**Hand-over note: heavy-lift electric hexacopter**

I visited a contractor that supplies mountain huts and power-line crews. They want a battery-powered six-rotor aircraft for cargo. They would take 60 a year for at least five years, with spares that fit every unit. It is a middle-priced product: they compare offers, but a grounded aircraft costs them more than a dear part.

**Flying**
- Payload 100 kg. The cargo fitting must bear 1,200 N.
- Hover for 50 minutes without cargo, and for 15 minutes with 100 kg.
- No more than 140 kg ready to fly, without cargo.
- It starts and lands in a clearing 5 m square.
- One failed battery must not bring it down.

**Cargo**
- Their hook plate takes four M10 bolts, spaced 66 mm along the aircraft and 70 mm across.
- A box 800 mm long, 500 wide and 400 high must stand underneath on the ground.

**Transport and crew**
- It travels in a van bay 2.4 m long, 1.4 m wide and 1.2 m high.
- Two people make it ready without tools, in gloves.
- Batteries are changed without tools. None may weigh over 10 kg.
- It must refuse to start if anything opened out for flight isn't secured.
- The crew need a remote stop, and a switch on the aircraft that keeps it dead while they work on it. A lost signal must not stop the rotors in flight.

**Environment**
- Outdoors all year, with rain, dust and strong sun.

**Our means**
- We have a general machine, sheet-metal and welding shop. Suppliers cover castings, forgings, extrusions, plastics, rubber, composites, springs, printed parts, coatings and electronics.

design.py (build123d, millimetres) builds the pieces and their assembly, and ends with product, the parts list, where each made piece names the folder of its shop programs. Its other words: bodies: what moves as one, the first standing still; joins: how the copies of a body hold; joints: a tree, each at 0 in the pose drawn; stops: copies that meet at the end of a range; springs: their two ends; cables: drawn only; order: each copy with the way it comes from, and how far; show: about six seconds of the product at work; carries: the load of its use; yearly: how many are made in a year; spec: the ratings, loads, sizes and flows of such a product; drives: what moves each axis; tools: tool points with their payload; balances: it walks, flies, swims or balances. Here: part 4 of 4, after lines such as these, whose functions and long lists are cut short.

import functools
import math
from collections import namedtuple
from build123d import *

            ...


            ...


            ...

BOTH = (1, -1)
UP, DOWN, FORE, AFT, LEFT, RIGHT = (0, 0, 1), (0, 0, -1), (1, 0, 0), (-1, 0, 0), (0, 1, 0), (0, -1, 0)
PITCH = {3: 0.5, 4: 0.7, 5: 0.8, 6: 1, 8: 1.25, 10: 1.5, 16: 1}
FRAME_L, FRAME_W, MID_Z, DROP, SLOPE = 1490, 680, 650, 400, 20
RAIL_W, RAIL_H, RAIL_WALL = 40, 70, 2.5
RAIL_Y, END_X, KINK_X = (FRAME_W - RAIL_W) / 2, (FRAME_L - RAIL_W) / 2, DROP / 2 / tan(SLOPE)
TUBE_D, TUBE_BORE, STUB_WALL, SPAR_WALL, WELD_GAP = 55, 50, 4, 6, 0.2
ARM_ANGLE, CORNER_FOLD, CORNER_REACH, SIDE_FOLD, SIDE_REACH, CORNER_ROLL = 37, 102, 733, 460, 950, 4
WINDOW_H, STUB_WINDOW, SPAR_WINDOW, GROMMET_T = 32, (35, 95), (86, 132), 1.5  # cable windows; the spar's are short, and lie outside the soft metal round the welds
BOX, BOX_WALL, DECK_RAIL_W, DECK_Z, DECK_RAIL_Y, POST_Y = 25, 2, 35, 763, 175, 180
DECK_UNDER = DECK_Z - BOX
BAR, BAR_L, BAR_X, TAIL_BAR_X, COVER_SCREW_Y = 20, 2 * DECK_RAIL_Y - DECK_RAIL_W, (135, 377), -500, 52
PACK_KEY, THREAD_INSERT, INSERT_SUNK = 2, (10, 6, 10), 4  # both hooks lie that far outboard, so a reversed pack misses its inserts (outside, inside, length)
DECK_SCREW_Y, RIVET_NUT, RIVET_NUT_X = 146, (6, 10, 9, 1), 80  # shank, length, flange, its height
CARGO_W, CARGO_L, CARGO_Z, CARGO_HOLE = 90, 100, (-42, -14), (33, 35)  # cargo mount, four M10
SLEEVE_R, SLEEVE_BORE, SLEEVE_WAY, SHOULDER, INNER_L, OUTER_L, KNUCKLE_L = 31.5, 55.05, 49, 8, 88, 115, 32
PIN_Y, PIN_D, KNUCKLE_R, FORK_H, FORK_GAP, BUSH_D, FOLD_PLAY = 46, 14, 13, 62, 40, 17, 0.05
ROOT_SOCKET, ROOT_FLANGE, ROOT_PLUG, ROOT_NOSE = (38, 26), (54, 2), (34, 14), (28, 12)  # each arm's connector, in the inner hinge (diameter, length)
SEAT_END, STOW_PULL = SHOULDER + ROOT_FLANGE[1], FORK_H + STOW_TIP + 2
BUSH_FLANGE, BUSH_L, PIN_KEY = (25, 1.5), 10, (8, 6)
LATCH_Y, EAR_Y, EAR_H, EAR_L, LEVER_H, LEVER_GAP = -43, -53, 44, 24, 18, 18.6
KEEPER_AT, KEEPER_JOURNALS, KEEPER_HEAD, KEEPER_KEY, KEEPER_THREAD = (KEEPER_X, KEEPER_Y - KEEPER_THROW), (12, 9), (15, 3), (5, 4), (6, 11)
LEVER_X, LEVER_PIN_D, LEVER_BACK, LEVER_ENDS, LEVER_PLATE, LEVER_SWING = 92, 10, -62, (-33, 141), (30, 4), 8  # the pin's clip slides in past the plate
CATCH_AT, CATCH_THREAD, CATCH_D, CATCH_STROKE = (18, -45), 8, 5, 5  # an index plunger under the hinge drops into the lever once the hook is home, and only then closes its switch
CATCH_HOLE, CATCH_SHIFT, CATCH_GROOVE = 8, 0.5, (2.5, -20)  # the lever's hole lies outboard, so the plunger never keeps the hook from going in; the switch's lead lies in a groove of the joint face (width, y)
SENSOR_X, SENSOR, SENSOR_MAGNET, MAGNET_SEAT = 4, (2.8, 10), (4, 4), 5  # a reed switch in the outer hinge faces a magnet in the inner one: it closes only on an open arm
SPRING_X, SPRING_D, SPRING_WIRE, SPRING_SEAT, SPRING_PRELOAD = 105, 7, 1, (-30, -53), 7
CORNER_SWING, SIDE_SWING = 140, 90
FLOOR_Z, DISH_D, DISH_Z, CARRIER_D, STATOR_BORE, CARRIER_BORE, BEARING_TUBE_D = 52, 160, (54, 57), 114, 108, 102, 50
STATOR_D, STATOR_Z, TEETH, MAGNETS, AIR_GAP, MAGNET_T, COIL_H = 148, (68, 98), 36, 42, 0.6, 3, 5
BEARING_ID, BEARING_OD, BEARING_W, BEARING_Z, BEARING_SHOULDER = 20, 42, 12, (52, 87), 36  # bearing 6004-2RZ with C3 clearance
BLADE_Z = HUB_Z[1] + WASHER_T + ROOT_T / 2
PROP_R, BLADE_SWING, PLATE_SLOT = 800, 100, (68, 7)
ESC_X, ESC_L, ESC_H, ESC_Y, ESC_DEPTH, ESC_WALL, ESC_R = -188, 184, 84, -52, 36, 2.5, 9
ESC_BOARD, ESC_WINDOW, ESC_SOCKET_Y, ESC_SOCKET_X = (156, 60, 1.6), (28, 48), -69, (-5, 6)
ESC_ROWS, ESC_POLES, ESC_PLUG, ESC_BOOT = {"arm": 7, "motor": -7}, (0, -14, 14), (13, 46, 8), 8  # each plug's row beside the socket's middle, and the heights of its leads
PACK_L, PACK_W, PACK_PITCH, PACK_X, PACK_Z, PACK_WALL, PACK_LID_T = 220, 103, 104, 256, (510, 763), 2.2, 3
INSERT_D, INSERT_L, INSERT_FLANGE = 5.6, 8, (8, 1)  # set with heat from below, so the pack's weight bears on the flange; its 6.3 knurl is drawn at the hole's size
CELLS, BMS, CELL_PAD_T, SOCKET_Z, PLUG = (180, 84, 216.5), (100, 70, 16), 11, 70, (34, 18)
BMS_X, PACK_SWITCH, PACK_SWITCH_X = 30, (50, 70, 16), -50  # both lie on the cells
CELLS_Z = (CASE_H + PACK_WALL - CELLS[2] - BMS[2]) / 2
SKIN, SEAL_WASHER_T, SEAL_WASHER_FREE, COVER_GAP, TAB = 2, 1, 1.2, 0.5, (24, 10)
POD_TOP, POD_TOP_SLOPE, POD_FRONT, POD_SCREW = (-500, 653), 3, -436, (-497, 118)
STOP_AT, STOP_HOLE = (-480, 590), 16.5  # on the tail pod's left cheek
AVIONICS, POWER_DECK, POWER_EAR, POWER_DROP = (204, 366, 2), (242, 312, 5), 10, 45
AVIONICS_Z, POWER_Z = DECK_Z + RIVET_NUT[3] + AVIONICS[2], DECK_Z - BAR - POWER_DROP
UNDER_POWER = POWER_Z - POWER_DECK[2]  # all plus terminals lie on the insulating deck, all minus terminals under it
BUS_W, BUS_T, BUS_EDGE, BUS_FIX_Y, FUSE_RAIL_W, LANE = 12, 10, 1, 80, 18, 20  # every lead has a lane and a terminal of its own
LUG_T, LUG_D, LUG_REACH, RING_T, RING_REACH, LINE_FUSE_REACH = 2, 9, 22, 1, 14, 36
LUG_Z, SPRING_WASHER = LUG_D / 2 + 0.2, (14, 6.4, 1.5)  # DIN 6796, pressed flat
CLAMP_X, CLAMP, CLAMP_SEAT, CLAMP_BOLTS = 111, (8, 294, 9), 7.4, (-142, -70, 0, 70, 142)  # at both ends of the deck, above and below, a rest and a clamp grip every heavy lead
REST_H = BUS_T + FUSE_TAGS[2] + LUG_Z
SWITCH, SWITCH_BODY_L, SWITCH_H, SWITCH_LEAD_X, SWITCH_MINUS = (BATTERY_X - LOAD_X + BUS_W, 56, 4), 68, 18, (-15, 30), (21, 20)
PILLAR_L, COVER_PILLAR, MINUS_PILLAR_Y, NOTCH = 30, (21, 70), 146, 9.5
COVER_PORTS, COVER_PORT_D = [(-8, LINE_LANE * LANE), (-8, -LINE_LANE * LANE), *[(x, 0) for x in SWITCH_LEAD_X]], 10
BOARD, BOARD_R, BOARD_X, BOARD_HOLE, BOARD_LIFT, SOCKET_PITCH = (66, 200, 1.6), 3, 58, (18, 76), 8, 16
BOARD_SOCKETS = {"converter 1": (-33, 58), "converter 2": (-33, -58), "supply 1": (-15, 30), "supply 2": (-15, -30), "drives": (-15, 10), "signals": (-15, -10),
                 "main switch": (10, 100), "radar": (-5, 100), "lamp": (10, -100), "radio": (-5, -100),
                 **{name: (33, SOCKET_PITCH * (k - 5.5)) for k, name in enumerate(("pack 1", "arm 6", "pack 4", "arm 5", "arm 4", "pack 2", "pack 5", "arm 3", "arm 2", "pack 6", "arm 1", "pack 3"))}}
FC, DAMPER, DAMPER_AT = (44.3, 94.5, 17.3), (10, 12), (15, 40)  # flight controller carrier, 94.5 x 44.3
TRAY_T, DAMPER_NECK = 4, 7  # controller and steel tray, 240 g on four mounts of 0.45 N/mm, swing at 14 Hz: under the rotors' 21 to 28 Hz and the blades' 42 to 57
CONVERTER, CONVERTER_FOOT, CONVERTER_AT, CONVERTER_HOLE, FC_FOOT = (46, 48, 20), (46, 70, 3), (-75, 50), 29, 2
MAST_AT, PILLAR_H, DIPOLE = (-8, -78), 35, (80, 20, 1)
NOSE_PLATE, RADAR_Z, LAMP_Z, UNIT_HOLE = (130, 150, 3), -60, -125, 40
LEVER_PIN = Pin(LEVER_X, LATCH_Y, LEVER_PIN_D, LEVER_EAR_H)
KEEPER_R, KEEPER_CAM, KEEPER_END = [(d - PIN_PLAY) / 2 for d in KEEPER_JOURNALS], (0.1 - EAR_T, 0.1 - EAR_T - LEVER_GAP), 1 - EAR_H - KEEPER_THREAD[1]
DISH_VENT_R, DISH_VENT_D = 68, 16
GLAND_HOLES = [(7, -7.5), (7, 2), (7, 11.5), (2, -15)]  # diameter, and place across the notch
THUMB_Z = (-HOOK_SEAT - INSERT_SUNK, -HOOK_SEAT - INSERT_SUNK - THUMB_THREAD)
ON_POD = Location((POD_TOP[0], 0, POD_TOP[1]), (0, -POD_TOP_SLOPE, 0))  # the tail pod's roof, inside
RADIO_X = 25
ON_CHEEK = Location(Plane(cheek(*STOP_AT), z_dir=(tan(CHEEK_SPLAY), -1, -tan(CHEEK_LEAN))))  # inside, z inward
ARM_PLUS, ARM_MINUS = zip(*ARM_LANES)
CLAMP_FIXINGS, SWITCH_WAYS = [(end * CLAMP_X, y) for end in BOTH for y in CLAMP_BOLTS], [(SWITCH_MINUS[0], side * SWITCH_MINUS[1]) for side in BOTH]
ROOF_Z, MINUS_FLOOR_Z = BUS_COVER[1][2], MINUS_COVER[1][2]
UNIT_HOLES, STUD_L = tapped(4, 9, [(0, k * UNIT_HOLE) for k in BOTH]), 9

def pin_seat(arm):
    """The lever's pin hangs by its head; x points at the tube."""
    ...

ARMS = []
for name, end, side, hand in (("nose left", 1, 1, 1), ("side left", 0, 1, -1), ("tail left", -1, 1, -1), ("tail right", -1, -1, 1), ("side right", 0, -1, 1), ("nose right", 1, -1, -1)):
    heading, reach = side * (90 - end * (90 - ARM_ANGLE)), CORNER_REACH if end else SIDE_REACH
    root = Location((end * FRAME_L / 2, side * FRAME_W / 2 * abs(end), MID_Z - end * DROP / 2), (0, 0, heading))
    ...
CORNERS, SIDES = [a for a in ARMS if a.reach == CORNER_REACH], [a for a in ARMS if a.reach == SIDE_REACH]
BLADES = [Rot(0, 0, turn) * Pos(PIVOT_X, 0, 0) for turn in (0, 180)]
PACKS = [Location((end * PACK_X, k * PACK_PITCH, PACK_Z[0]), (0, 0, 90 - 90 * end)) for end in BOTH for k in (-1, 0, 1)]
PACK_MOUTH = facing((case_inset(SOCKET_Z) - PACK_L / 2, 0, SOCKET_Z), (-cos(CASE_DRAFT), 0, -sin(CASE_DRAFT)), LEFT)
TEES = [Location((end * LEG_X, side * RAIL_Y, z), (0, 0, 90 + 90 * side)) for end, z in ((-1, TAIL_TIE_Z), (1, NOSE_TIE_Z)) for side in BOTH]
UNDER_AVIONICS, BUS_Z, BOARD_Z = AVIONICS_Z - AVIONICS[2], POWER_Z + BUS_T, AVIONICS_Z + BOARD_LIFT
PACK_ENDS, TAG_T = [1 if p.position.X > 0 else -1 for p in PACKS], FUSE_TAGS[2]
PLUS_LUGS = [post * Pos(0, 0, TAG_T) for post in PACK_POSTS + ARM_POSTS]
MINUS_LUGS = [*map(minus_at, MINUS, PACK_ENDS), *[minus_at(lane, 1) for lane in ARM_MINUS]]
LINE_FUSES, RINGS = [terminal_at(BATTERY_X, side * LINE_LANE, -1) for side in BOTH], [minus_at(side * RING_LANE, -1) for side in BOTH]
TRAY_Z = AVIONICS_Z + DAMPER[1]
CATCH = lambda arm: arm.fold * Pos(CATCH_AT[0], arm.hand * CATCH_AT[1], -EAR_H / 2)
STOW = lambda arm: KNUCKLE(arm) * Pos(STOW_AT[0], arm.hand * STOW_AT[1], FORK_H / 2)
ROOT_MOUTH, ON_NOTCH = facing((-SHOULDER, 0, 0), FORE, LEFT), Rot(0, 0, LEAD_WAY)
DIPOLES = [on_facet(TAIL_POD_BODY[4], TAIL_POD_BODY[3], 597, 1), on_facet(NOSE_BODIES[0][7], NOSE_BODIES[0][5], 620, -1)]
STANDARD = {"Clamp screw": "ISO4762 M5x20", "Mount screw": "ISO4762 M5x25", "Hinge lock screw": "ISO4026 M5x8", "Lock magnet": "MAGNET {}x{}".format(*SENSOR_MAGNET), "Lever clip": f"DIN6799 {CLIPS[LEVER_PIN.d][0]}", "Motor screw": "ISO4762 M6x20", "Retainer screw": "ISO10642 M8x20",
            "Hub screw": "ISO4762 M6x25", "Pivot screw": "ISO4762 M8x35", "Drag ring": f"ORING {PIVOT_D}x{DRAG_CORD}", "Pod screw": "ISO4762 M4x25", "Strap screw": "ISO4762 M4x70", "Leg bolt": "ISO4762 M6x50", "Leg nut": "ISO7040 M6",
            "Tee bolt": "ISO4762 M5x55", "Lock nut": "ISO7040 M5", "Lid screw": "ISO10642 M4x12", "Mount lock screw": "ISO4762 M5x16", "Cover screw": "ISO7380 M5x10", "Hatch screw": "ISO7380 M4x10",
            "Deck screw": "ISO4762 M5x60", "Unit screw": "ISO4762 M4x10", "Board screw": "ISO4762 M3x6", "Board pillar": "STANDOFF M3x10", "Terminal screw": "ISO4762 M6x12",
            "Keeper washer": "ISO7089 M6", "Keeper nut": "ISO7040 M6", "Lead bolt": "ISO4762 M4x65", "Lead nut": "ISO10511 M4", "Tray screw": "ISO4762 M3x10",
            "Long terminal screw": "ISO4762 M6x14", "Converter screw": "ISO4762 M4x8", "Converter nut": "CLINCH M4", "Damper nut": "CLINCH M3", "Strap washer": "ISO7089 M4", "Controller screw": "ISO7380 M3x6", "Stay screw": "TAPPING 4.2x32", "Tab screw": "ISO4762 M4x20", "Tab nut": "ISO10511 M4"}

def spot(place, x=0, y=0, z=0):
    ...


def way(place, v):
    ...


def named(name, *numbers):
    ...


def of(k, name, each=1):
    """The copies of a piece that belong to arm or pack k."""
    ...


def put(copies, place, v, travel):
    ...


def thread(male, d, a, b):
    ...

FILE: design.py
def threads(holes):
    return [thread(False, h.d, h.at, Vector(h.at) + Vector(h.way) * h.depth) for h in holes]


HERE = Location()
BLACK, ANODISED, ORANGE, NYLON, STEEL = "#1c1c1e paint", "#232326 anodised", "#f0580c plastic", "#202022 plastic", "stainless steel"
AL, AL_HARD, AL_SHEET, STAINLESS = "aluminium 6061-T6", "aluminium 7075-T6", "aluminium 5052-H32", "stainless steel 303"
pieces = {}
for names, material, finish in (
        ("Slope rail, Left rail end, Right rail end, End rail, Stub, Stub cap, Cross bar, Deck rail, Tail post, Tail brace, Nose strut, Spar post, Pack bar, Tail bar, Cargo mount, Nose plate, Leg socket, Skid, Skid tie", AL, BLACK), ("Spar", "aluminium 7020-T6", BLACK),
        ("Inner hinge, Outer hinge, Side hinge, Latch lever, Hub, Top plate", AL_HARD, ANODISED), ("Motor mount, Carrier, Bell, Controller case, Pack hook", AL, ANODISED), ("Pack case", "PC-ABS V0", "#141416 plastic"),
        ("Controller lid, Pack lid, Avionics deck", AL_SHEET, "#303033 anodised"), ("Tee, Controller strap", "PA12", NYLON), ("Left pod shell, Right pod shell, Controller bracket", "PA6-GF30", NYLON), ("Left stay, Right stay, Collar", "PA12", "#f0580c paint"),
        ("Nose cap, Tail cover, Tail deck, Saddle, Hatch, Wing, Tail pod, Web, Tie sleeve", "ASA", ORANGE), ("Spacer, Retainer", STAINLESS, STEEL),
        ("Shaft, Pivot sleeve, Fold pin, Keeper pin, Lever pin", "alloy steel 42CrMo4", "nickel"),
        ("Fold bush", "phosphor bronze", "bronze"), ("Latch spring, Controller tray", "stainless steel 304", STEEL), ("Blade washer", "acetal (POM)", NYLON), ("Busbar, Load bar, Minus bar", "copper", "tin"),
        ("Bus cover, Minus cover", "PC V0", "#55585c plastic"), ("Cell pad, Cell collar, Lid gasket, Hatch seal", "foam", "#3a3a3c plastic"), ("Power deck, Fuse rail, Pack rail, Lead rest, Lead clamp", "phenolic laminate", "#5a3a1e plastic"), ("Carrier board", "FR4", "green")):
    for name in names.split(", "):
        pieces[name] = {"folder": name.lower().replace(" ", "_"), "material": material, "finish": finish}
pieces.update({name: {"bought": size, "finish": "#f0580c paint" if name in ("Cover screw", "Hatch screw") else {"ORING": "black rubber", "MAGNET": "nickel"}.get(size.split()[0], "blackened steel")} for name, size in STANDARD.items()})
pieces.update({name: pieces[same] for name, same in (("Radio screw", "Unit screw"), ("Nose screw", "Unit screw"))})
BATTERY = "lithium pouch cell module 18S 66.6 V 27 Ah, 350 A peak, with protection board that warns by CAN and never cuts a discharge, thermistors and 400 A fuse"
MOTOR = "frameless outrunner motor 148 x 30, 36 slots 42 poles, 45 rpm/V, 72 V 13 kW peak, with winding thermistor"
PLUNGER = "stainless index plunger M8, pin 5, stroke 5, with its spring and a switch 30 V 0.1 A that closes when the pin is fully out"
CONNECTOR, FUSE = "100 V 130 A, 300 A peak, with signal pins", "fast semiconductor fuse BS 88-4 LET, 150 V DC 180 A, breaks 25 kA, M6 at 42"

for name, bought, material, finish, grams, tapped_holes in (
        ("Corner tube", "carbon fibre tube 55 x 50 x 760, ends ground to h8, drilled to order", "carbon fibre", "#262628 plastic", 485, []), ("Side tube", "carbon fibre tube 55 x 50 x 977, ends ground to h8, drilled to order", "carbon fibre", "#262628 plastic", 625, []),
        ("CCW blade", "carbon folding propeller blade 63 x 30 in, CCW", "carbon fibre", "#333335 plastic", 300, []), ("CW blade", "carbon folding propeller blade 63 x 30 in, CW", "carbon fibre", "#333335 plastic", 300, []),
        ("Stator", MOTOR, "electrical steel and copper", "copper", 1650, []), ("Magnet ring", MOTOR, "steel and neodymium", "nickel", 690, []),
        ("Power stage", "potted field-oriented motor driver module 80 V 280 A peak, CAN and PWM", "FR4", "green plastic", 210, []),
        ("Cells", BATTERY, "lithium cells", "#b8bcc2 plastic", 6360, []),
        ("Pack switch", "solid-state battery switch 100 V 130 A, 350 A peak, with enable input, precharge and ideal diode", "aluminium", "black plastic", 110, []),
        ("Pack socket", f"keyed finger-proof battery panel socket {CONNECTOR}", "PA6-GF30 V0", NYLON, 22, []), ("Pack plug", f"keyed finger-proof latching right-angle battery plug {CONNECTOR}", "PA6-GF30 V0", NYLON, 35, []),
        ("Root socket", f"sealed keyed flanged socket, 2 poles {CONNECTOR}", "PA6-GF30 V0", NYLON, 45, []), ("Root plug", f"sealed keyed latching round plug, 2 poles {CONNECTOR}", "PA6-GF30 V0", NYLON, 35, []),
        ("Stow pin", "stainless ball-lock pin 6 x 62", STAINLESS, "blackened steel", 18, []),
        ("Motor grommet", "split slide-in grommet for 3 mm walls, grips three leads of 7 and one of 2", "silicone", "black rubber", 3, []),
        ("Bar guard", "silicone busbar guard for 12 mm bars, 2 thick, 14 long", "silicone", "black rubber", 1, []),
        ("Terminal washer", "conical spring washer DIN 6796 6.4 x 14 x 1.5, 2 high when free", "spring steel", "zinc steel", 1.4, []),
        ("Controller socket", f"sealed keyed panel socket, 5 poles {CONNECTOR}", "PA6-GF30 V0", NYLON, 30, []),
        ("Arm plug", f"sealed keyed latching plug, 2 poles {CONNECTOR}", "PA6-GF30 V0", NYLON, 20, []), ("Motor plug", f"sealed keyed latching plug, 3 poles {CONNECTOR}", "PA6-GF30 V0", NYLON, 24, []),
        ("Main switch", "self-powered latching solid-state main switch 100 V 600 A, 1600 A peak, 12 kA for 1 ms, with precharge, two-channel stop input, current and voltage sensor", "aluminium", "black plastic", 290, []),
        *[(name, FUSE, "copper", "white plastic", 31, []) for name in ("Arm fuse", "Pack fuse")], ("Line fuse", "in-line fuse 125 V DC 5 A, breaks 20 kA, on an M6 ring terminal", "copper", "black plastic", 7, []),
        ("Ring lug", "insulated ring lug 2.5 mm2 M6", "copper", "tin", 1.5, []),
        ("Catch body", PLUNGER, STAINLESS, "blackened steel", 7, [thread(True, CATCH_THREAD, (0, 0, 0), (0, 0, 12))]), ("Catch pin", PLUNGER, STAINLESS, NYLON, 5, []),
        ("Lock sensor", "reed switch 2.8 x 10, 30 V 0.2 A, normally open", "PBT-GF30", "black plastic", 0.3, []),
        ("Disc spring", "disc spring DIN 2093 A 25 x 12.2 x 1.5, 2.05 high when free", "spring steel", "blackened steel", 4.4, []),
        ("Wave washer", "wave spring washer for a 42 bore, 41.5 x 36 x 0.5, 4 high when free, 150 N at 2", "spring steel", "blackened steel", 1.3, []),
        ("Hook screw", "captive stainless D-ring thumb screw M6 x 23", STAINLESS, "blackened steel", 11, [thread(True, 6, (0, 0, THUMB_Z[0]), (0, 0, THUMB_Z[1]))]),
        ("Thread insert", "key-locking steel thread insert M6 in M10 x 10", STAINLESS, STEEL, 3.5, [thread(male, d, (0, 0, 0), (0, 0, -THREAD_INSERT[2])) for male, d in zip((True, False), THREAD_INSERT)]),
        ("Pack insert", "flanged heat-set insert M4 x 8, knurl 6.3 for a 5.6 hole", "brass C360", "brass", 1.3, [thread(False, 4, (0, 0, INSERT_L), (0, 0, -INSERT_FLANGE[1]))]),
        ("Rivet nut", "flat-head knurled rivet nut M4 x 11", "aluminium", "aluminium", 0.6, [thread(False, 4, (0, 0, RIVET_NUT[3]), (0, 0, -RIVET_NUT[1]))]),
        ("Strap spacer", "round spacer 6 x 4.3 x 60", "aluminium", "aluminium", 2.2, []), ("Grommet", "rubber edge grommet strip for 6 mm walls", "rubber EPDM", "black rubber", 2, []),
        ("Cover pillar", "insulating hexagon pillar M4 x 30, tapped through", "PA6-GF30", "white plastic", 1.3, [thread(False, 4, (0, 0, 0), (0, 0, PILLAR_L))]),
        ("Stop seal", "EPDM sealing washer 16.3 x 22 x 1.2", "rubber EPDM", "black rubber", 0.3, []),
        ("Stop nut", "panel nut M16 x 1", "brass C360", "nickel", 4, [thread(False, 16, (0, 0, 0), (0, 0, 4))]),
        ("Radio antenna", "self-adhesive 2.4 and 5.8 GHz dipole antenna 80 x 20", "FR4", "black plastic", 4, []),
        ("Cover washer", "EPDM sealing washer 5.3 x 12 x 1.2", "rubber EPDM", "black rubber", 0.1, []), ("Small washer", "EPDM sealing washer 4.3 x 9.6 x 1.2", "rubber EPDM", "black rubber", 0.1, []),
        ("Bus screw", "insulating socket cap screw M4 x 12, glass-filled nylon", "PA6-GF30", "white plastic", 0.4, [thread(True, 4, (0, 0, 0), (0, 0, -12))]),
        ("Lug", "tinned copper cable lug 16 mm2 M6", "copper", "tin", 6, []),
        ("Stop button", "latching stop button M16 24 V 1 A", "PA6", "red plastic", 25, [thread(True, 16, (0, 0, 0), (0, 0, 14))]),
        ("Converter", "DC-DC converter 18-100 V to 12 V 5 A, holds up for 10 ms", "aluminium", "aluminium", 120, []),
        ("Flight controller", "flight controller 5 V 5 W, two supply inputs, dual IMU, barometers and RTK receiver", "aluminium", "grey plastic", 110, []),
        ("Damper", "hollow silicone vibration mount M3 10 x 12, 0.45 N/mm each way", "silicone", "black rubber", 3, [thread(False, 3, (0, 0, 0), (0, 0, 5)), thread(True, 3, (0, 0, DAMPER[1]), (0, 0, DAMPER[1] + 5))]),
        ("Antenna", "RTK patch antenna with M5 stud", "ASA", "white plastic", 60, [thread(True, 5, (0, 0, 0), (0, 0, -STUD_L))]),
        ("Radio", "2.4 and 5.8 GHz data and video radio 12 V 10 W, with two kill outputs", "aluminium", "grey plastic", 180, threads(UNIT_HOLES)),
        ("Radar", "millimetre-wave radar 12 V 4 W", "PBT-GF30", "black plastic", 130, threads(UNIT_HOLES)), ("Lamp", "LED landing lamp 12 V 12 W", "aluminium", "black plastic", 150, threads(UNIT_HOLES)),
        ("Deck spacer", f"round spacer 10 x 5.3 x {POWER_DROP}", "aluminium", "aluminium", 7, []),
        *[(name, f"hexagon pillar M5 x {PILLAR_H}, male-female", "aluminium", "aluminium", 5, [thread(True, 5, (0, 0, 0), (0, 0, -STUD_L)), thread(False, 5, (0, 0, PILLAR_H), (0, 0, PILLAR_H - 12))]) for name in ("Mast", "Tail pillar")],
        ("Hatch pillar", f"hexagon pillar M4 x {PILLAR_H}, tapped through", "aluminium", "aluminium", 3, [thread(False, 4, (0, 0, 0), (0, 0, PILLAR_H))])):
    pieces[name] = {"bought": bought, "material": material, "finish": finish, "grams": grams, **({"threads": tapped_holes} if tapped_holes else {})}
pieces.update({name: {"bought": "BEARING 6004"} for name in ("Bearing inner", "Bearing outer")})
pieces["Wave washer"]["flexible"] = True
KEEPER_SCREW = thread(True, KEEPER_THREAD[0], (0, 0, KEEPER_END), (0, 0, 1 - EAR_H - 1.5 * PITCH[KEEPER_THREAD[0]]))
pieces["Keeper pin"]["threads"] = [KEEPER_SCREW]

# The frame is TIG welded in a jig, with a steel draw wire laid through each cable way, and then coated; its walls are sized for the soft metal beside the welds. The spar's 7020 hardens again within a month.
# Screws in metal go in with medium threadlocker, the terminals' too, but for those with a lock nut and the packs' thumb screws; it isn't listed as a join
# Every terminal has a conical spring washer, whose 0.5 of travel keeps the preload as the copper beds in.
welds = [("Spar-1", "Cargo mount-1"), ("Pack bar-4", "Nose plate-1")]
for s, hand in enumerate(("Left", "Right"), 1):
    welds += [(f"Slope rail-{s}", "Spar-1"), (f"Spar post-{s}", "Spar-1"), (f"Tail post-{s}", "Cross bar-1"), (f"Tail brace-{s}", f"Tail post-{s}"), (f"Nose strut-{s}", "Cross bar-2")]
    welds += [(f"Deck rail-{s}", other) for other in (f"Spar post-{s}", f"Tail post-{s}", f"Tail brace-{s}", f"Nose strut-{s}", *named("Pack bar", 1, 2, 3, 4), "Tail bar-1")]
    for e, stub in ((1, 1 + s), (2, 3 * s - 2)):
        welds += [(f"{hand} rail end-{e}", other) for other in (f"Slope rail-{s}", f"End rail-{e}", f"Cross bar-{e}", f"Stub-{stub}", f"Leg socket-{2 * e + s - 2}")]
        welds += [(f"Stub-{stub}", f"End rail-{e}"), (f"Stub-{stub}", f"Stub cap-{stub}"), (f"Stub cap-{stub}", f"Cross bar-{e}")]
joins = [[a, b, "weld"] for a, b in welds]
joins += [["Wing-1", stay, "glue"] for stay in ("Left stay-1", "Right stay-1")] + [["Web-1", stay, "glue"] for stay in ("Left stay-1", "Right stay-1")]
joins += [["Tie sleeve-1", "Skid tie-1", "glue"], ["Tie sleeve-1", "Tail pod-1", "glue"]] + [[c, "Saddle-1", "glue"] for c in named("Collar", 1, 2)]
joins += [[p, "Avionics deck-1", "press"] for name in ("Board pillar", "Damper nut", "Converter nut") for p in named(name, 1, 2, 3, 4)]  # self-clinching
joins += [[f"Rivet nut-{n}", f"Deck rail-{2 - n % 2}", "crimp"] for n in (1, 2, 3, 4)] + [[grommet, "Spar-1", "glue"] for grommet in named("Grommet", 1, 2, 3, 4)]
joins += [["Bar guard-1", "Load bar-1", "glue"], ["Hatch seal-1", "Saddle-1", "glue"], ["Radio antenna-1", "Tail pod-1", "glue"], ["Radio antenna-2", "Nose cap-1", "glue"]]

order = [{"put": ["Spar-1"]}, put(["Cargo mount-1"], HERE, DOWN, 40), put(["Slope rail-1"], HERE, LEFT, 160), put(["Slope rail-2"], HERE, RIGHT, 160),
         put(["Left rail end-1", "Right rail end-1"], HERE, AFT, 30), put(["Left rail end-2", "Right rail end-2"], HERE, FORE, 30),
         put(["End rail-1"], HERE, AFT, 60), put(["End rail-2"], HERE, FORE, 60), put(["Cross bar-1"], HERE, UP, 60), put(["Cross bar-2"], HERE, DOWN, 60),
         put(named("Stub cap", 1, 2, 3, 4), HERE, UP, 70), *[put([f"Stub-{n}"], a.root, FORE, 220) for n, a in enumerate(CORNERS, 1)], put(named("Leg socket", 1, 2, 3, 4), HERE, DOWN, 20),
         put(named("Spar post", 1, 2), HERE, UP, 20), put(named("Nose strut", 1, 2), HERE, UP, 20), put(["Deck rail-1"], HERE, LEFT, 40), put(["Deck rail-2"], HERE, RIGHT, 40),
         put(named("Tail post", 1, 2), HERE, FORE, 40), put(named("Tail brace", 1, 2), HERE, FORE, 30), put([*named("Pack bar", 1, 2, 3, 4), "Tail bar-1"], HERE, UP, 30), put(["Nose plate-1"], HERE, FORE, 10),
         put(named("Thread insert", *range(1, 13)) + named("Rivet nut", 1, 2, 3, 4), HERE, UP, 20), put(named("Grommet", 1, 2), HERE, FORE, 20), put(named("Grommet", 3, 4), HERE, AFT, 20),
         # The body's harness is drawn in from the stubs, lugs first, until each root socket seats.
         *[put([f"Root socket-{n}"], a.fold, FORE, 40) for n, a in enumerate(ARMS, 1)]]
span = lambda name, first, last: named(name, *range(first, last + 1))
ties = lambda n: [put([f"Tee-{2 * n - 1}"], HERE, LEFT, 60), put([f"Tee-{2 * n}"], HERE, RIGHT, 60), put(named("Tee bolt", 4 * n - 2, 4 * n), HERE, UP, 60), put(named("Lock nut", 4 * n - 2, 4 * n), HERE, DOWN, 15)]
order += [{"group": "tail tie", "steps": [{"put": ["Tail pod-1"]}, put(["Radio antenna-1"], HERE, FORE, 200), put(["Stop seal-1"], ON_CHEEK, DOWN, 5), put(["Stop button-1"], ON_CHEEK, DOWN, 20), put(["Stop nut-1"], ON_CHEEK, UP, 20),
                                          put(["Radio-1"], ON_POD, FORE, 90), put(named("Small washer", 5, 6, 7, 8), ON_POD, UP, 5), put(named("Radio screw", 1, 2), ON_POD, UP, 15), put(["Tie sleeve-1"], HERE, LEFT, 420), put(["Skid tie-1"], HERE, LEFT, 620), *ties(1)]},
          {"group": "nose tie", "steps": [{"put": ["Skid tie-2"]}, *ties(2)]},
          {"group": "gear", "steps": [{"put": ["@tail tie"]}, put(["Skid-1"], HERE, DOWN, 300), put(["Skid-2"], HERE, DOWN, 300), put(["@nose tie"], HERE, UP, 120),
                                      *[step for n, tee in enumerate(TEES) for step in (put([f"Tee bolt-{2 * n + 1}"], tee, FORE, 60), put([f"Lock nut-{2 * n + 1}"], tee, AFT, 15))]]},
          put(["@gear"], HERE, DOWN, 60), put(named("Leg bolt", 1, 2), HERE, AFT, 55), put(named("Leg bolt", 3, 4), HERE, FORE, 55),
          {"put": named("Leg nut", 1, 2), "path": [[15, 0, 0], [0, 0, -60]]}, put(named("Leg nut", 3, 4), HERE, AFT, 15),
          {"group": "power", "steps": [{"put": ["Power deck-1"]}, put(["Busbar-1", "Load bar-1", "Fuse rail-1", *named("Pack rail", 1, 2), *named("Cover pillar", 1, 2)], HERE, UP, 10), put(span("Bus screw", 1, 12), HERE, DOWN, 15),
                                       put(["Minus bar-1", *named("Cover pillar", 3, 4)], HERE, DOWN, 10), put(span("Bus screw", 13, 16), HERE, UP, 15),
                                       put(["Bar guard-1", *span("Deck spacer", 1, 4), *span("Thread insert", 13, 24)], HERE, UP, 15), put(["Main switch-1"], HERE, UP, 10),
                                       put(span("Terminal washer", 1, 4), HERE, UP, 15), put(span("Long terminal screw", 1, 4), HERE, UP, 15)]},
          {"put": ["@power"], "path": [[0, 0, -3], [190, 0, 0], [0, 0, -60]]}, put(named("Deck screw", 1, 2, 3, 4), HERE, DOWN, 70),
          # While the bay is open, the plus leads are bolted down from above and the minus leads from below; then all are clamped and covered.
          put([*span("Pack fuse", 1, 6), *span("Arm fuse", 1, 6), *named("Lead rest", 1, 2)], HERE, UP, 80), put(span("Lug", 1, 12) + named("Line fuse", 1, 2), HERE, UP, 80),
          put(span("Terminal washer", 5, 30), HERE, UP, 80), put(span("Terminal screw", 1, 14) + span("Long terminal screw", 5, 16), HERE, UP, 80),
          {"put": [*span("Lug", 13, 24), *named("Ring lug", 1, 2), *named("Lead rest", 3, 4)], "path": [[0, 0, -25], [10, 0, 0], [0, 0, -75]]},
          put(span("Terminal washer", 31, 44), HERE, DOWN, 100), put(span("Terminal screw", 15, 28), HERE, DOWN, 100),
          put(named("Lead clamp", 1, 2), HERE, UP, 60), put(span("Lead bolt", 1, 10), HERE, UP, 80), put(named("Lead clamp", 3, 4), HERE, DOWN, 100), put(span("Lead nut", 1, 10), HERE, DOWN, 100),
          put(["Bus cover-1"], HERE, UP, 80), put(named("Small washer", 13, 14), HERE, UP, 60), put(named("Bus screw", 17, 18), HERE, UP, 60),
          {"put": ["Minus cover-1"], "path": [[0, 0, -22], [12, 0, 0], [0, 0, -90]]}, put(named("Small washer", 15, 16), HERE, DOWN, 15), put(named("Bus screw", 19, 20), HERE, DOWN, 15),
          {"group": "avionics", "steps": [{"put": ["Avionics deck-1"]}, *[put(named(name, 1, 2, 3, 4), HERE, DOWN, 15) for name in ("Board pillar", "Damper nut", "Converter nut")], put(["Carrier board-1"], HERE, UP, 10), put(named("Board screw", 1, 2, 3, 4), HERE, UP, 10),
                                          put(named("Damper", 1, 2, 3, 4), HERE, UP, 10), put(["Controller tray-1"], HERE, UP, 10), put(["Flight controller-1"], HERE, UP, 10),
                                          put(named("Tray screw", 1, 2, 3, 4), HERE, UP, 25), put(named("Converter", 1, 2), HERE, UP, 10), put(named("Converter screw", 1, 2, 3, 4), HERE, UP, 25),
                                          put(["Mast-1", *named("Hatch pillar", 1, 2, 3, 4)], HERE, UP, 15), put(["Lock nut-9", *named("Unit screw", 1, 2, 3, 4)], HERE, DOWN, 15), put(["Antenna-1"], HERE, UP, 15)]},
          put(["@avionics"], HERE, UP, 30), put(named("Unit screw", 5, 6, 7, 8), HERE, UP, 15),
          put(["Radar-1", "Lamp-1"], HERE, FORE, 10), put(named("Nose screw", 1, 2, 3, 4), HERE, AFT, 15), put(["Antenna-2", *named("Tail pillar", 1, 2)], HERE, UP, 15),
          {"group": "wing", "steps": [{"put": ["Web-1"]}, put(["Left stay-1"], HERE, LEFT, 15), put(["Right stay-1"], HERE, RIGHT, 15), put(["Wing-1"], HERE, AFT, 40)]},
          put(["@wing"], HERE, AFT, 280), put(named("Stay screw", 1, 2), HERE, LEFT, 40), put(named("Stay screw", 3, 4), HERE, RIGHT, 40), {"put": named("Tab screw", 1, 2), "path": [way(ON_POD, (0, 0, 22)), [60, 0, 0], [0, 0, 200]]}, put(named("Tab nut", 1, 2), ON_POD, DOWN, 12),
          {"put": ["Tail deck-1"], "path": [[45, 0, 0], [0, 0, 130]]}, put(["Tail cover-1"], HERE, UP, 200),
          {"group": "nose", "steps": [{"put": ["Nose cap-1"]}, put(["Radio antenna-2"], HERE, AFT, 220)]}, put(["@nose"], HERE, UP, 260),
          put(named("Collar", 1, 2), HERE, UP, 40), put(["Saddle-1"], HERE, UP, 200), put(["Hatch seal-1"], HERE, UP, 50),
          put(named("Cover washer", *range(1, 11)), HERE, UP, 5), put(named("Cover screw", *range(1, 11)), HERE, UP, 15),
          put(named("Small washer", 9, 10, 11, 12), HERE, UP, 5), put(["Hatch-1"], HERE, UP, 60), put(named("Small washer", 1, 2, 3, 4), HERE, UP, 5), put(named("Hatch screw", 1, 2, 3, 4), HERE, UP, 15)]

bodies, joints, stops, springs, drives = {"frame": ["Spar-1"]}, [], [], [], []
for k, a in enumerate(ARMS):
    one = lambda name: f"{name}-{k + 1}"
    arm, lever, rotor, fold, latch, catch, stow = (f"{a.name} {part}" for part in ("arm", "lever", "rotor", "fold", "latch", "catch", "stow pin"))
    n = (CORNERS if a in CORNERS else SIDES).index(a) + 1
    tube, root, sleeve = (f"Corner tube-{n}", f"Stub-{n}", f"Outer hinge-{n}") if a in CORNERS else (f"Side tube-{n}", "Spar-1", f"Side hinge-{n}")
    blades, washers, clamps = of(k // 2, "CCW blade" if a.turn > 0 else "CW blade", 2), of(k, "Blade washer", 4), of(k, "Clamp screw", 4)
    outer, inner, pod_screws, locks = of(k, "Bearing outer", 2), of(k, "Bearing inner", 2), of(k, "Pod screw", 4), of(k, "Hinge lock screw", 8)
    bushes, plunger, plugs = of(k, "Fold bush", 2), [one("Catch body"), one("Catch pin")], [one("Arm plug"), one("Motor plug")]
    bodies[arm] = [tube, sleeve, *clamps[2:], *locks[4:], *outer, *pod_screws, *plugs, *of(k, "Mount screw", 2), *[c for name in ("Motor screw", "Strap screw", "Strap spacer", "Strap washer", "Controller screw") for c in of(k, name, 4)],
                   *map(one, ("Lock sensor", "Catch body", "Lever pin", "Lever clip", "Latch spring", "Mount lock screw", "Motor mount", "Carrier", "Wave washer", "Stator", "Motor grommet", "Left pod shell", "Right pod shell",
                              "Controller case", "Controller socket", "Power stage", "Controller lid", "Controller bracket", "Controller strap"))]
    bodies[lever], bodies[catch], bodies[stow] = [one("Latch lever")], plunger[1:], [one("Stow pin")]
    bodies[rotor] = [*inner, *washers, *of(k, "Hub screw", 4), *of(k, "Pivot sleeve", 2), *of(k, "Drag ring", 2), *of(k, "Pivot screw", 2), *map(one, ("Spacer", "Magnet ring", "Bell", "Shaft", "Retainer", "Retainer screw", "Hub", "Top plate"))]
    # Open, the hook holds the arm. Folded, the tongue's tooth lies on the fork's floor, and the stow pin goes back in behind it; between the two, the knuckle's friction holds.
    joints += [{"name": fold, "type": "hinge", "on": "frame", "moves": arm, "at": spot(a.hinge, 0, PIN_Y), "axis": way(a.hinge, UP), "range": [0, a.swing],
                "after": {stow: STOW_PULL, catch: CATCH_STROKE, latch: LEVER_SWING, f"{a.name} blade 1": 90, f"{a.name} blade 2": -90}, "holds_by": [one("Latch lever"), one("Keeper pin")]},
               {"name": stow, "type": "slide", "on": "frame", "moves": stow, "at": spot(STOW(a)), "axis": way(a.fold, UP), "range": [0, STOW_PULL], "comes_out": True},
               {"name": catch, "type": "slide", "on": arm, "moves": catch, "at": spot(CATCH(a)), "axis": way(a.fold, DOWN), "range": [0, CATCH_STROKE], "holds_by": plunger},
               {"name": latch, "type": "hinge", "on": arm, "moves": lever, "at": spot(a.hinge, LEVER_X, LATCH_Y), "axis": way(a.hinge, UP), "range": [0, LEVER_SWING], "after": {catch: CATCH_STROKE}},
               {"name": rotor, "type": "hinge", "on": arm, "moves": rotor, "at": spot(a.pod, 0, 0, BEARING_Z[1]), "axis": way(a.pod, UP)}]
    stops += [*[{"joint": fold, "at": end, "between": [one("Inner hinge"), sleeve]} for end in (0, a.swing)], {"joint": stow, "at": 0, "between": [one("Stow pin"), one("Inner hinge")]},
              {"joint": latch, "at": 0, "between": [one("Latch lever"), one("Keeper pin")]},
              {"joint": latch, "at": LEVER_SWING, "between": [one("Latch lever"), sleeve]}, *[{"joint": catch, "at": end, "between": plunger} for end in (0, CATCH_STROKE)]]
    for n, (blade, at) in enumerate(zip(blades, BLADES)):
        body = f"{a.name} blade {n + 1}"
        bodies[body] = [blade]
        joints.append({"name": body, "type": "hinge", "on": rotor, "moves": body, "at": spot(a.rotor * at, 0, 0, BLADE_Z), "axis": way(a.pod, UP), "range": [-BLADE_SWING, BLADE_SWING], "holds_by": [washers[2 * n + 1], blade]})
        stops += [{"joint": body, "at": end * BLADE_SWING, "between": [blade, one("Hub")]} for end in BOTH]
    springs.append({"copy": one("Latch spring"), "from": [arm, spot(a.hinge, SPRING_X, SPRING_SEAT[0])], "to": [lever, spot(a.hinge, SPRING_X, SPRING_SEAT[1])]})
    drives.append({"joint": rotor, "by": [one("Stator"), one("Magnet ring")], "rated": 30, "peak": 55, "speed": 14400, "brake": False})  # 2400 rpm: 710 N a rotor, twice the loaded weight
    joins += [[one("Inner hinge"), root, "clamp"], [sleeve, tube, "clamp"], [one("Motor mount"), tube, "clamp"], [one("Controller strap"), tube, "clamp"], [one("Controller bracket"), tube, "clamp"],
              [one("Lever clip"), one("Lever pin"), "snap"], [one("Lock sensor"), sleeve, "glue"], [one("Lock magnet"), one("Inner hinge"), "glue"], [one("Root socket"), root, "glue"], [one("Motor grommet"), one("Carrier"), "glue"],
              [one("Stator"), one("Carrier"), "glue"], [one("Magnet ring"), one("Bell"), "glue"], *[[one(name), one("Controller case"), "glue"] for name in ("Power stage", "Controller socket", "Controller lid")],
              *[[plug, one("Controller socket"), "press"] for plug in plugs], [one("Root plug"), one("Root socket"), "press"],  # the plugs latch, and come out by hand
              [outer[0], one("Carrier"), "press"], *[[other, one("Shaft"), "press"] for other in (*inner, one("Bell"))]]
    locked = lambda screws: [put(screws[:2], a.hinge, UP, 12), put(screws[2:], a.hinge, DOWN, 12)]
    order += [
        # The shaft is through the upper bearing before the magnets reach the stator.
        {"group": f"{a.name} bell", "steps": [{"put": [one("Bell")]}, put([one("Shaft")], a.pod, UP, 70), put([one("Magnet ring")], a.pod, DOWN, 50)]},
        {"group": f"{a.name} motor", "steps": [{"put": [one("Carrier")]}, put([outer[0], inner[0]], a.pod, DOWN, 30), put([one("Spacer")], a.pod, UP, 40), put([one("Wave washer")], a.pod, UP, 20), put([outer[1], inner[1]], a.pod, UP, 20),
                                               put([one("Stator")], a.pod, UP, 45), put([one("Motor grommet")], a.pod * ON_NOTCH, FORE, 25),
                                               put([f"@{a.name} bell"], a.pod, UP, 55), put([one("Retainer")], a.pod, DOWN, 15), put([one("Retainer screw")], a.pod, DOWN, 30)]},
        {"group": f"{a.name} controller", "steps": [{"put": [one("Controller case")]}, put([one("Controller socket")], a.pod, FORE, 10), put([one("Power stage")], a.pod, LEFT, 60), put([one("Controller lid")], a.pod, LEFT, 10),
                                                    put(of(k, "Controller screw", 4), a.pod, LEFT, 10)]},
        # The arm's own harness goes in from the hinge, arm plug first, and ends in the root plug.
        {"group": arm, "steps": [{"put": [sleeve]}, put([tube], a.hinge, FORE, 120), *locked(locks[4:]), put([one("Lock sensor")], a.hinge, RIGHT, 35),
                                 put([one("Latch spring")], a.hinge, RIGHT, 30), put([one("Latch lever")], a.hinge, RIGHT, 30), put([one("Lever pin")], a.fold, UP, LEVER_PIN.grip + 10), put([one("Lever clip")], pin_seat(a), AFT, 20),
                                 put(plunger, a.fold, DOWN, 20), put(clamps[2:], a.hinge, UP, 25), put([one("Motor mount")], a.pod, FORE, 110), put([one("Mount lock screw")], a.pod, RIGHT, 25), put(of(k, "Mount screw", 2), a.pod, DOWN, 25),
                                 put([one("Controller bracket")], a.pod, RIGHT, 40), put([f"@{a.name} controller"], a.pod, RIGHT, 20), put([one("Controller strap")], a.pod, LEFT, 40),
                                 put(of(k, "Strap spacer", 4), a.pod, LEFT, 65), put(of(k, "Strap washer", 4), a.pod, LEFT, 5), put(of(k, "Strap screw", 4), a.pod, LEFT, 75),
                                 put([f"@{a.name} motor"], a.pod, UP, 20), put(of(k, "Motor screw", 4), a.pod, DOWN, 60), put(plugs, a.pod, FORE, 12), put([one("Left pod shell")], a.pod, LEFT, 110), put([one("Right pod shell")], a.pod, RIGHT, 110),
                                 put(pod_screws[::2], a.pod, LEFT, 60), put(pod_screws[1::2], a.pod, RIGHT, 60)]},
        put([one("Inner hinge")], a.hinge, FORE, 90), *locked(locks[:4]), put(clamps[:2], a.hinge, UP, 25), put([one("Lock magnet")], a.hinge, RIGHT, 35),
        *[{"put": [bush], "path": [way(a.fold, (0, 0, -side * BUSH_L)), way(a.hinge, (0, 40, 0))]} for bush, side in zip(bushes, BOTH)],
        # The arm is held beside its hinge, plugged in and pinned; its keeper is turned until the lever shuts tight, and locked.
        put([one("Root plug")], a.fold, FORE, 30), put([f"@{arm}"], a.hinge, FORE, 50), put([one("Fold pin")], a.fold, UP, FORK_H + 10), *[put([disc], a.fold, DOWN, 10) for disc in of(k, "Disc spring", 2)],
        put([f"Retainer-{k + 7}"], a.fold, DOWN, 10), put([f"Retainer screw-{k + 7}"], a.fold, DOWN, 25), put([one("Stow pin")], a.fold, UP, STOW_PULL),
        put([one("Keeper pin")], a.hinge, UP, 5 - KEEPER_END), put([one("Keeper washer")], a.hinge, DOWN, 15), put([one("Keeper nut")], a.hinge, DOWN, 15),
        put([one("Hub")], a.pod, UP, 15), put(of(k, "Hub screw", 4), a.pod, UP, 35), put(of(k, "Pivot sleeve", 2), a.pod, UP, 10), put(washers[::2], a.pod, UP, 20), put(blades, a.pod, UP, 20),
        put(washers[1::2], a.pod, UP, 10), put(of(k, "Drag ring", 2), a.pod, UP, 10), put([one("Top plate")], a.pod, UP, 10), put(of(k, "Pivot screw", 2), a.pod, UP, 40)]

for k, p in enumerate(PACKS):
    one = lambda name: f"{name}-{k + 1}"
    hooks, pads, collars = of(k, "Pack hook", 2), of(k, "Cell pad", 2), of(k, "Cell collar", 2)
    joins += [*[[insert, one("Pack case"), "press"] for insert in of(k, "Pack insert", 4)],  # set with heat
              [one("Lid gasket"), one("Pack lid"), "glue"], *[[hook, one("Pack lid"), "weld"] for hook in hooks], [pads[0], one("Pack case"), "glue"], [pads[1], one("Pack lid"), "glue"],
              *[[collar, other, "press"] for collar in collars for other in (one("Cells"), one("Pack case"))],  # squeezed foam
              [one("Pack switch"), one("Cells"), "glue"], [one("Pack socket"), one("Pack case"), "glue"], [one("Pack plug"), one("Pack socket"), "press"]]  # the plug latches, and comes out by hand
    order += [{"group": f"lid {k + 1}", "steps": [{"put": [one("Pack lid")]}, put(hooks, p, UP, 10), put([*pads[1:], one("Lid gasket")], p, DOWN, 10)]},
              {"group": f"cells {k + 1}", "steps": [{"put": [one("Cells")]}, put(collars[:1], p, DOWN, 100), put(collars[1:], p, UP, 50), put([one("Pack switch")], p, UP, 20)]},
              {"group": f"pack {k + 1}", "steps": [{"put": [one("Pack case")]}, put(of(k, "Pack insert", 4), p, DOWN, 12), put([one("Pack socket")], p * PACK_MOUTH, DOWN, 20), put(pads[:1], p, UP, 260), put([f"@cells {k + 1}"], p, UP, 260),
                                                   put([f"@lid {k + 1}"], p, UP, 20), put(of(k, "Lid screw", 4), p, UP, 15)]},
              put([f"@pack {k + 1}"], p, UP, 280), put(of(k, "Hook screw", 2), p, UP, 25), put([one("Pack plug")], p * PACK_MOUTH, UP, 15)]


# Rails and leads
#   66.6 V, 420 A in loaded hover, 1310 A for seconds at 59.4 V: six packs (219 A each of their 350), each through its pack switch, socket, plug and a 180 A fuse to the battery busbar,
#     and back from the minus bar. The main switch joins the busbar to the load bar. From there each arm takes 70 A (219 A peak) through a 180 A fuse and two 16 mm2 leads,
#     by its root socket and plug, to its power stage; three 10 mm2 phase leads and the thermistor's go on from the motor plug to its stator.
#   Pack switch: dead until the plug's shortest pin enables it, it precharges, and then conducts outward only until pack and bus are within 0.5 V. So no plug makes or breaks
#     a current, and no pack charges another. It never opens under load. The loose plugs are finger-proof.
#   Shorts: 6 to 10 kA into a shorted arm clear its fuse within 1 ms (12,000 A2s), which the main switch bears and the converters ride through. Each pack's fuse sees
#     1/36 of that heat, and melts at 1,600. A short in a pack's lead clears its fuse at the busbar and its own 400 A fuse; the other five fly on.
#   12 V: two converters on the BATTERY busbar, each behind a 5 A fuse at its terminal, so the avionics run as soon as a pack is plugged in, and after a stop.
#     The first feeds radar and lamp, the second the radio, each through a resettable fuse on the carrier board.
#   5 V, 1 A: a regulator on each converter, to the flight controller's two supply inputs; either carries it and both RTK antennas.
#   Main switch: it feeds itself from the busbar and two minus leads, and latches. A pulse on CLOSE precharges and closes it; it opens only while both OPEN1 and OPEN2 are high.
#     Without a signal it stays as it is, so no loss of a converter, lead or controller stops the rotors. It reports current and voltage.
#   Stop: the radio's two kill outputs, through optocouplers with a return of their own, or the flight controller's two stop outputs, on two plugs, raise OPEN1 and OPEN2,
#     each through a filter of 0.4 s. That is the stop while the rotors turn. The stop button is wired to the switch itself and holds it open while people work on the aircraft.
#     Each takes the supply from all six drives. The controller also raises its two stop outputs whenever it disarms.
#   Signals: from each arm's socket on the carrier board a shielded cable with CAN, PWM and the lock pair to its root socket; CAN and PWM leave the flight controller on two plugs.
#     In each arm the reed switch (arm open) and the plunger's switch (catch in) are in series, and so are the six arms: the controller arms only if all twelve are closed.
#     Each pack reports cells, charge, temperature and faults on a second CAN. The radio has an antenna in the tail and one in the nose. The motors have no brake and no encoder.
#   From the spar to the pod an arm's leads run in an aramid sleeve, which isn't drawn
cables = []
BEND = 3.25  # radius of every bend, in diameters


def on(at, heading, body="frame", place=HERE):
    return [body, spot(place, *at), way(place, tuple(Vector(heading).normalized()))]


def bent(d, *corners, body="frame", place=HERE):
    """Straight runs through the corners, each rounded for a lead of that diameter."""
    p, r = [Vector(c) for c in corners], BEND * d
    points = [(p[0], p[1] - p[0])]
    for a, b, c in zip(p, p[1:], p[2:]):
        u, v = (b - a).normalized(), (c - b).normalized()
        angle = u.get_angle(v)
        if angle > 1:
            inward, steps = (v - u * v.dot(u)).normalized(), math.ceil(angle / 31)
            centre = b - u * r * tan(angle / 2) + inward * r
            points += [(centre + (u * sin(t) - inward * cos(t)) * r, u * cos(t) + inward * sin(t)) for t in (angle * k / steps for k in range(steps + 1))]
    return [on(at, heading, body, place) for at, heading in [*points, (p[-1], p[-1] - p[-2])]]


def cable(d, colour, *runs):
    points = [point for run in runs for point in run]
    cables.append({"d": d, "finish": f"{colour} rubber", "through": [points[0]] + [b for a, b in zip(points, points[1:]) if math.dist(a[1], b[1]) > 0.5]})


def lead(d, colour, *corners, **where):
    cable(d, colour, bent(d, *corners, **where))


SOCKET_LEVEL, EDGE_X, LOOP_X, RISER_X, HEAVY = BOARD_Z + BOARD[2] + 2.4, AVIONICS[0] / 2 + 10, CLAMP_X + CLAMP[0] / 2 + BEND * 8, POWER_DECK[0] / 2 + 5, 8
DUCT_Y, DUCT_Z, PACK_LEAD_X, BOOT_X = BAR_L / 2 + 4, DECK_UNDER - 4, -100, ESC_X + ESC_L / 2 + ESC_SOCKET_X[1] + ESC_PLUG[2] + ESC_BOOT
OVER_SPAR, UNDER_CLAMP, DIP, PLUG_BACK = MID_Z + TUBE_D / 2 + 6, UNDER_POWER - REST_H, 24, ROOT_PLUG[1] - SHOULDER
PACK_RISERS = (-120, 0, 104, -110, 0, 120)  # each pack's signal lead goes down between the heavy ones


def slack(arm, phase, r=17, turns=4):
    """A loose coil in the arm tube: it pays out the 110 mm that a full fold takes."""
    x0, x1 = 150, arm.reach - 130
    rise = (x1 - x0) / turns
    return [on((x0 + rise * t / 360, r * cos(t + phase), r * sin(t + phase)), (rise / math.tau, -r * sin(t + phase), r * cos(t + phase)), f"{arm.name} arm", arm.fold) for t in range(0, 360 * turns + 1, 90)]


def socket(name):
    x, y = BOARD_SOCKETS[name]
    return BOARD_X + x, y, SOCKET_LEVEL


def over_edge(name):
    """From a socket on the board's front edge down past the avionics deck."""
    _, y, z = socket(name)
    return [socket(name), (EDGE_X, y, z), (EDGE_X, y, DECK_UNDER + 9)]


def from_lug(lug):
    """Out of a lug's barrel and through its clamp, to the top of its loop; the rear packs' minus leads pass over the spar."""
    (x, y, z), (end, _, _) = spot(lug, LUG_REACH, 0, LUG_Z), way(lug, FORE)
    if z > POWER_Z:
        return [(x, y, z), (end * LOOP_X, y, z)]
    bow = [(x + 3, y, z), (CLAMP_X - 8, y, UNDER_CLAMP)] if end > 0 else [(x - 5, y, z), (15, y, OVER_SPAR), (-15, y, OVER_SPAR), (-50, y, UNDER_CLAMP)]
    return [(x, y, z), *bow, (end * LOOP_X, y, UNDER_CLAMP)]


def duct(end, side, y):
    """Over the deck's edge at y, and on under the deck rail to that end of the packs."""
    return [(end * EDGE_X, y, SOCKET_LEVEL), (end * EDGE_X, y, DUCT_Z), (end * EDGE_X, side * DUCT_Y, DUCT_Z), (end * (BAR_X[1] + 30), side * DUCT_Y, DUCT_Z)]

def to_root(arm, start, level):
    """From a lead's start down to a window of the spar, and through spar, rail and stub to the arm's root socket, at that level over their middle."""
    (x, y, _), h = start[-1], MID_Z + level
    end, side = round(arm.root.position.X / (FRAME_L / 2)), math.copysign(1, arm.fold.position.Y)
    lane, entry = 10 * end, side * (sum(SPAR_WINDOW) / 2 - 5 + math.copysign(7, x) * end)
    run = [(x, y, h - DIP * (x > 0)), (math.copysign(55, x), entry, h), (lane, entry, h)]
    if end:
        run += [(lane, side * RAIL_Y, h), (end * 48, side * RAIL_Y, h), (end * 130, side * RAIL_Y, h - end * 130 * tan(SLOPE)), (end * KINK_X, side * RAIL_Y, h - end * DROP / 2),
                spot(arm.root, -RAIL_W / 2 / sin(ARM_ANGLE), 0, level)]
    return [*start, *run, spot(arm.fold, -SHOULDER - ROOT_SOCKET[1], 0, level)]


for k, a in enumerate(ARMS):
    body, rows = f"{a.name} arm", {row: ESC_SOCKET_Y + y for row, y in ESC_ROWS.items()}
    in_pod, in_hinge, (groove, groove_y) = {"body": body, "place": a.pod}, {"body": body, "place": a.hinge}, CATCH_GROOVE
    riser = math.copysign(76 + 6 * round(a.root.position.X / (FRAME_L / 2)), a.fold.position.Y)
    starts = [from_lug(PLUS_LUGS[len(PACKS) + k]), from_lug(MINUS_LUGS[len(PACKS) + k]), [*over_edge(f"arm {k + 1}"), (RISER_X, riser, ROOF_Z + 6)]]
    for start, d, colour, z, level, pass_z, phase in zip(starts, (HEAVY, HEAVY, 5), ("black", "black", "grey"), ESC_POLES, (0, -9, 7), (5, -20, 14), (0, 240, 120)):
        lead(d, colour, *to_root(a, start, level))
        cable(d, colour, [on((PLUG_BACK, 0, level), FORE, place=a.fold), on((70, 0, level), FORE, body, a.fold)], slack(a, phase),
              bent(d, (0, 0, level), (68, 0, level), (68, rows["arm"], pass_z), (-30, rows["arm"], pass_z), (-58, rows["arm"], z), (BOOT_X, rows["arm"], z), **in_pod))
    reed = (SENSOR_X, SENSOR[1] - SLEEVE_R, 0)
    cable(2, "grey", [on((PLUG_BACK, -10, 0), FORE, place=a.hinge)], bent(2, (70, -7, 0), (140, -7, 0), (140, -20.5, 0), (SENSOR_X + SENSOR[0] / 2, -22.5, 0), **in_hinge))
    lead(2, "grey", (CATCH_AT[0] - 5, CATCH_AT[1] + 5, -a.hand * (EAR_H / 2 + 2)), *[(groove / 2, y, -a.hand * z) for y, z in ((groove_y - 11, 30), (groove_y, 30), (groove_y, 8))], reed, **in_hinge)
    *phases, (x, y, _) = [spot(ON_NOTCH, DISH_VENT_R, across) for _, across in GLAND_HOLES]
    neck = DISH_Z[0] - 10
    lead(2, "black", (BOOT_X - ESC_BOOT, rows["motor"], 21), (-64, rows["motor"], 21), (x, y, neck), (x, y, STATOR_Z[0] - COIL_H), **in_pod)
    for z, (x, y, _) in zip(sorted(ESC_POLES, reverse=True), phases):
        lead(7, "black", (BOOT_X, rows["motor"], z), (-37 - 0.9 * z, rows["motor"] - 2, z), (x, y, neck), (x, y, STATOR_Z[0] - COIL_H), **in_pod)
        for row, y in rows.items():
            lead(6, "black", *[(ESC_X + x, y, z) for x in (ESC_L / 2 + ESC_SOCKET_X[0], ESC_BOARD[0] / 2 - 2)], **in_pod)
for k, (p, end, riser) in enumerate(zip(PACKS, PACK_ENDS, PACK_RISERS)):
    y, plug_top, top = p.position.Y, PACK_Z[0] + SOCKET_Z + PLUG[1] / 2, CELLS_Z + CELLS[2] + 9
    for lug, colour, pole in ((PLUS_LUGS[k], "red", 8), (MINUS_LUGS[k], "black", -8)):
        lead(HEAVY, colour, *from_lug(lug), (end * LOOP_X, lug.position.Y, plug_top + 40), *[(end * LOOP_X, y + end * pole, plug_top + z) for z in (17, 0)])
    for d, colour, pole in ((7.5, "red", 8), (7.5, "black", -8), (4, "grey", 0)):
        lead(d, colour, (PACK_LEAD_X, pole, SOCKET_Z + PLUG[1] / 2), (PACK_LEAD_X - 1.3, pole, top), (PACK_SWITCH_X - PACK_SWITCH[0] / 2, pole, top), place=p)
        lead(d, colour, (PACK_SWITCH_X + PACK_SWITCH[0] / 2, pole, top), (BMS_X - BMS[0] / 2, pole, top), place=p)
    under_deck = [(-105, riser, DECK_UNDER + 9)] if end < 0 else []
    lead(4, "grey", *over_edge(f"pack {k + 1}"), *under_deck, (end * RISER_X, riser, ROOF_Z + 5), (end * RISER_X, riser, plug_top + 30), *[(end * RISER_X, y, plug_top + z) for z in (10, 0)])
for side, fuse, ring_lug, port, switch_way in zip(BOTH, LINE_FUSES, RINGS, COVER_PORTS, SWITCH_WAYS):
    (x, y, z), seat = spot(ring_lug, RING_REACH, 0, LUG_D / 4 + 0.2), side * ARM_MINUS[2] * LANE
    lead(3, "black", (x, y, z), (x - 18, y, z), (switch_way[0], y - side * 20, z), (*switch_way, z), (*switch_way, BUS_Z))  # each ring lug takes one of the switch's minus leads and a converter's return
    plus = [spot(fuse, LINE_FUSE_REACH, 0, LUG_Z), (*port, BUS_Z + LUG_Z), (*port, DECK_UNDER + 3)]
    minus = [(x, y, z), (x - 18, y, z), (10, y, OVER_SPAR), (-20, y, OVER_SPAR), (-80, seat, UNDER_CLAMP), (-RISER_X, seat, UNDER_CLAMP), (-RISER_X, seat, ROOF_Z + 5)]
    for start, colour, y, low in ((plus, "red", side * (CONVERTER_AT[1] + 6), 3), (minus, "black", side * (CONVERTER_AT[1] - 6), 9)):
        lead(3, colour, *start, (-EDGE_X, y, DECK_UNDER + low), (-EDGE_X, y, SOCKET_LEVEL), (CONVERTER_AT[0] - CONVERTER[0] / 2, y, SOCKET_LEVEL))
    at = socket("converter 1" if side > 0 else "converter 2")
    lead(5, "grey", (CONVERTER_AT[0] + CONVERTER[0] / 2, *at[1:]), at)
FC_TOP, SWITCH_TOP, RADIO_Z = TRAY_Z + TRAY_T + FC[2], BUS_Z + SWITCH_H, -13
for x, y, z in map(socket, ("supply 1", "supply 2", "drives", "signals")):
    lead(4, "grey", (12, y, FC_TOP), (12, y, FC_TOP + 15), (x, y, FC_TOP + 15), (x, y, z + 2))
lead(4, "grey", socket("main switch"), (socket("main switch")[0], 118, SOCKET_LEVEL), (EDGE_X, 118, SOCKET_LEVEL), (EDGE_X, 118, DECK_UNDER + 4), (SWITCH_LEAD_X[1], 0, DECK_UNDER + 4), (SWITCH_LEAD_X[1], 0, SWITCH_TOP))
lead(4, "grey", (SWITCH_LEAD_X[0], 0, SWITCH_TOP), (SWITCH_LEAD_X[0], 0, DECK_UNDER + 2), (-70, DUCT_Y, DUCT_Z - 1), (-110, DUCT_Y, DUCT_Z - 6), (-BAR_X[1] - 20, DUCT_Y, DUCT_Z - 6),
     (POD_FRONT + 25, 115, STOP_AT[1]), spot(ON_CHEEK, 0, 0, 35), spot(ON_CHEEK, 0, 0, 14 - SKIN - SEAL_WASHER_T))
for name, side, y, z, half in (("radar", 1, 134, RADAR_Z, 54), ("lamp", -1, -118, LAMP_Z, 50)):
    lead(4, "black", socket(name), (socket(name)[0], y, SOCKET_LEVEL), *duct(1, side, y), *[(BAR_X[1] + 30, side * v, DECK_Z + z) for v in (half + 40, half)])
lead(4, "black", socket("radio"), (socket("radio")[0], -120, SOCKET_LEVEL), *duct(-1, -1, -120), *[spot(ON_POD, RADIO_X + x, -40, RADIO_Z) for x in (62, 30)])
lead(3, "black", (14, -FC[1] / 2, FC_TOP - 8), (14, MAST_AT[1], FC_TOP - 8), (14, MAST_AT[1], AVIONICS_Z + PILLAR_H))
lead(3, "black", (0, FC[1] / 2, FC_TOP - 8), (0, 72, FC_TOP - 8), (0, 130, SOCKET_LEVEL), *duct(-1, 1, 130), (TAIL_BAR_X + 22, 0, DECK_Z - 20), (TAIL_BAR_X + 22, 0, DECK_Z))
lead(3, "black", *[spot(ON_POD, RADIO_X - x, 0, RADIO_Z) for x in (30, 50)], *[spot(DIPOLES[0], 0, 0, z) for z in (25, DIPOLE[2])])
lead(3, "black", *[spot(ON_POD, RADIO_X + x, -20, RADIO_Z) for x in (30, 78)], *[(x, -DUCT_Y, DUCT_Z - 6) for x in (-BAR_X[1] - 18, BAR_X[1])], (BAR_X[1] + 60, -100, DUCT_Z - 10), *[spot(DIPOLES[1], 0, 0, z) for z in (25, DIPOLE[2])])

spinning = lambda turns: {f"{a.name} rotor": 360 * turns * a.turn for a in ARMS}
each = lambda part, value, arms=ARMS: {f"{a.name} {part}": value for a in arms}
product = {
    "name": "Heavy-lift electric hexacopter", "yearly": 60, "balances": True,
    "pieces": pieces, "bodies": bodies, "joins": joins, "joints": joints, "stops": stops, "springs": springs, "drives": drives, "cables": cables, "order": order,
    "tools": [{"on": "Cargo mount-1", "at": [0, 0, MID_Z + CARGO_Z[0]], "payload_kg": 100}],
    "carries": [{"on": ["Cargo mount-1"], "newtons": 1200}],
    "spec": {"grams": 106000, "volts": 66.6, "watts": 11000, "run_hours": 0.83, "mates": [["Cargo mount-1", "M10"]]},
    "show": [{"move": spinning(1), "seconds": 1}, {"move": spinning(5), "seconds": 2, "steady": True}, {"move": spinning(6), "seconds": 0.8},
             {"move": {**each("blade 1", 90), **each("blade 2", -90), **each("catch", CATCH_STROKE), **each("stow pin", STOW_PULL)}, "seconds": 0.8}, {"move": each("latch", LEVER_SWING), "seconds": 0.3},
             {"move": each("fold", SIDE_SWING, SIDES), "seconds": 0.9}, {"move": each("fold", CORNER_SWING, CORNERS), "seconds": 1.2}, {"move": each("stow pin", 0), "seconds": 0.4}],
}
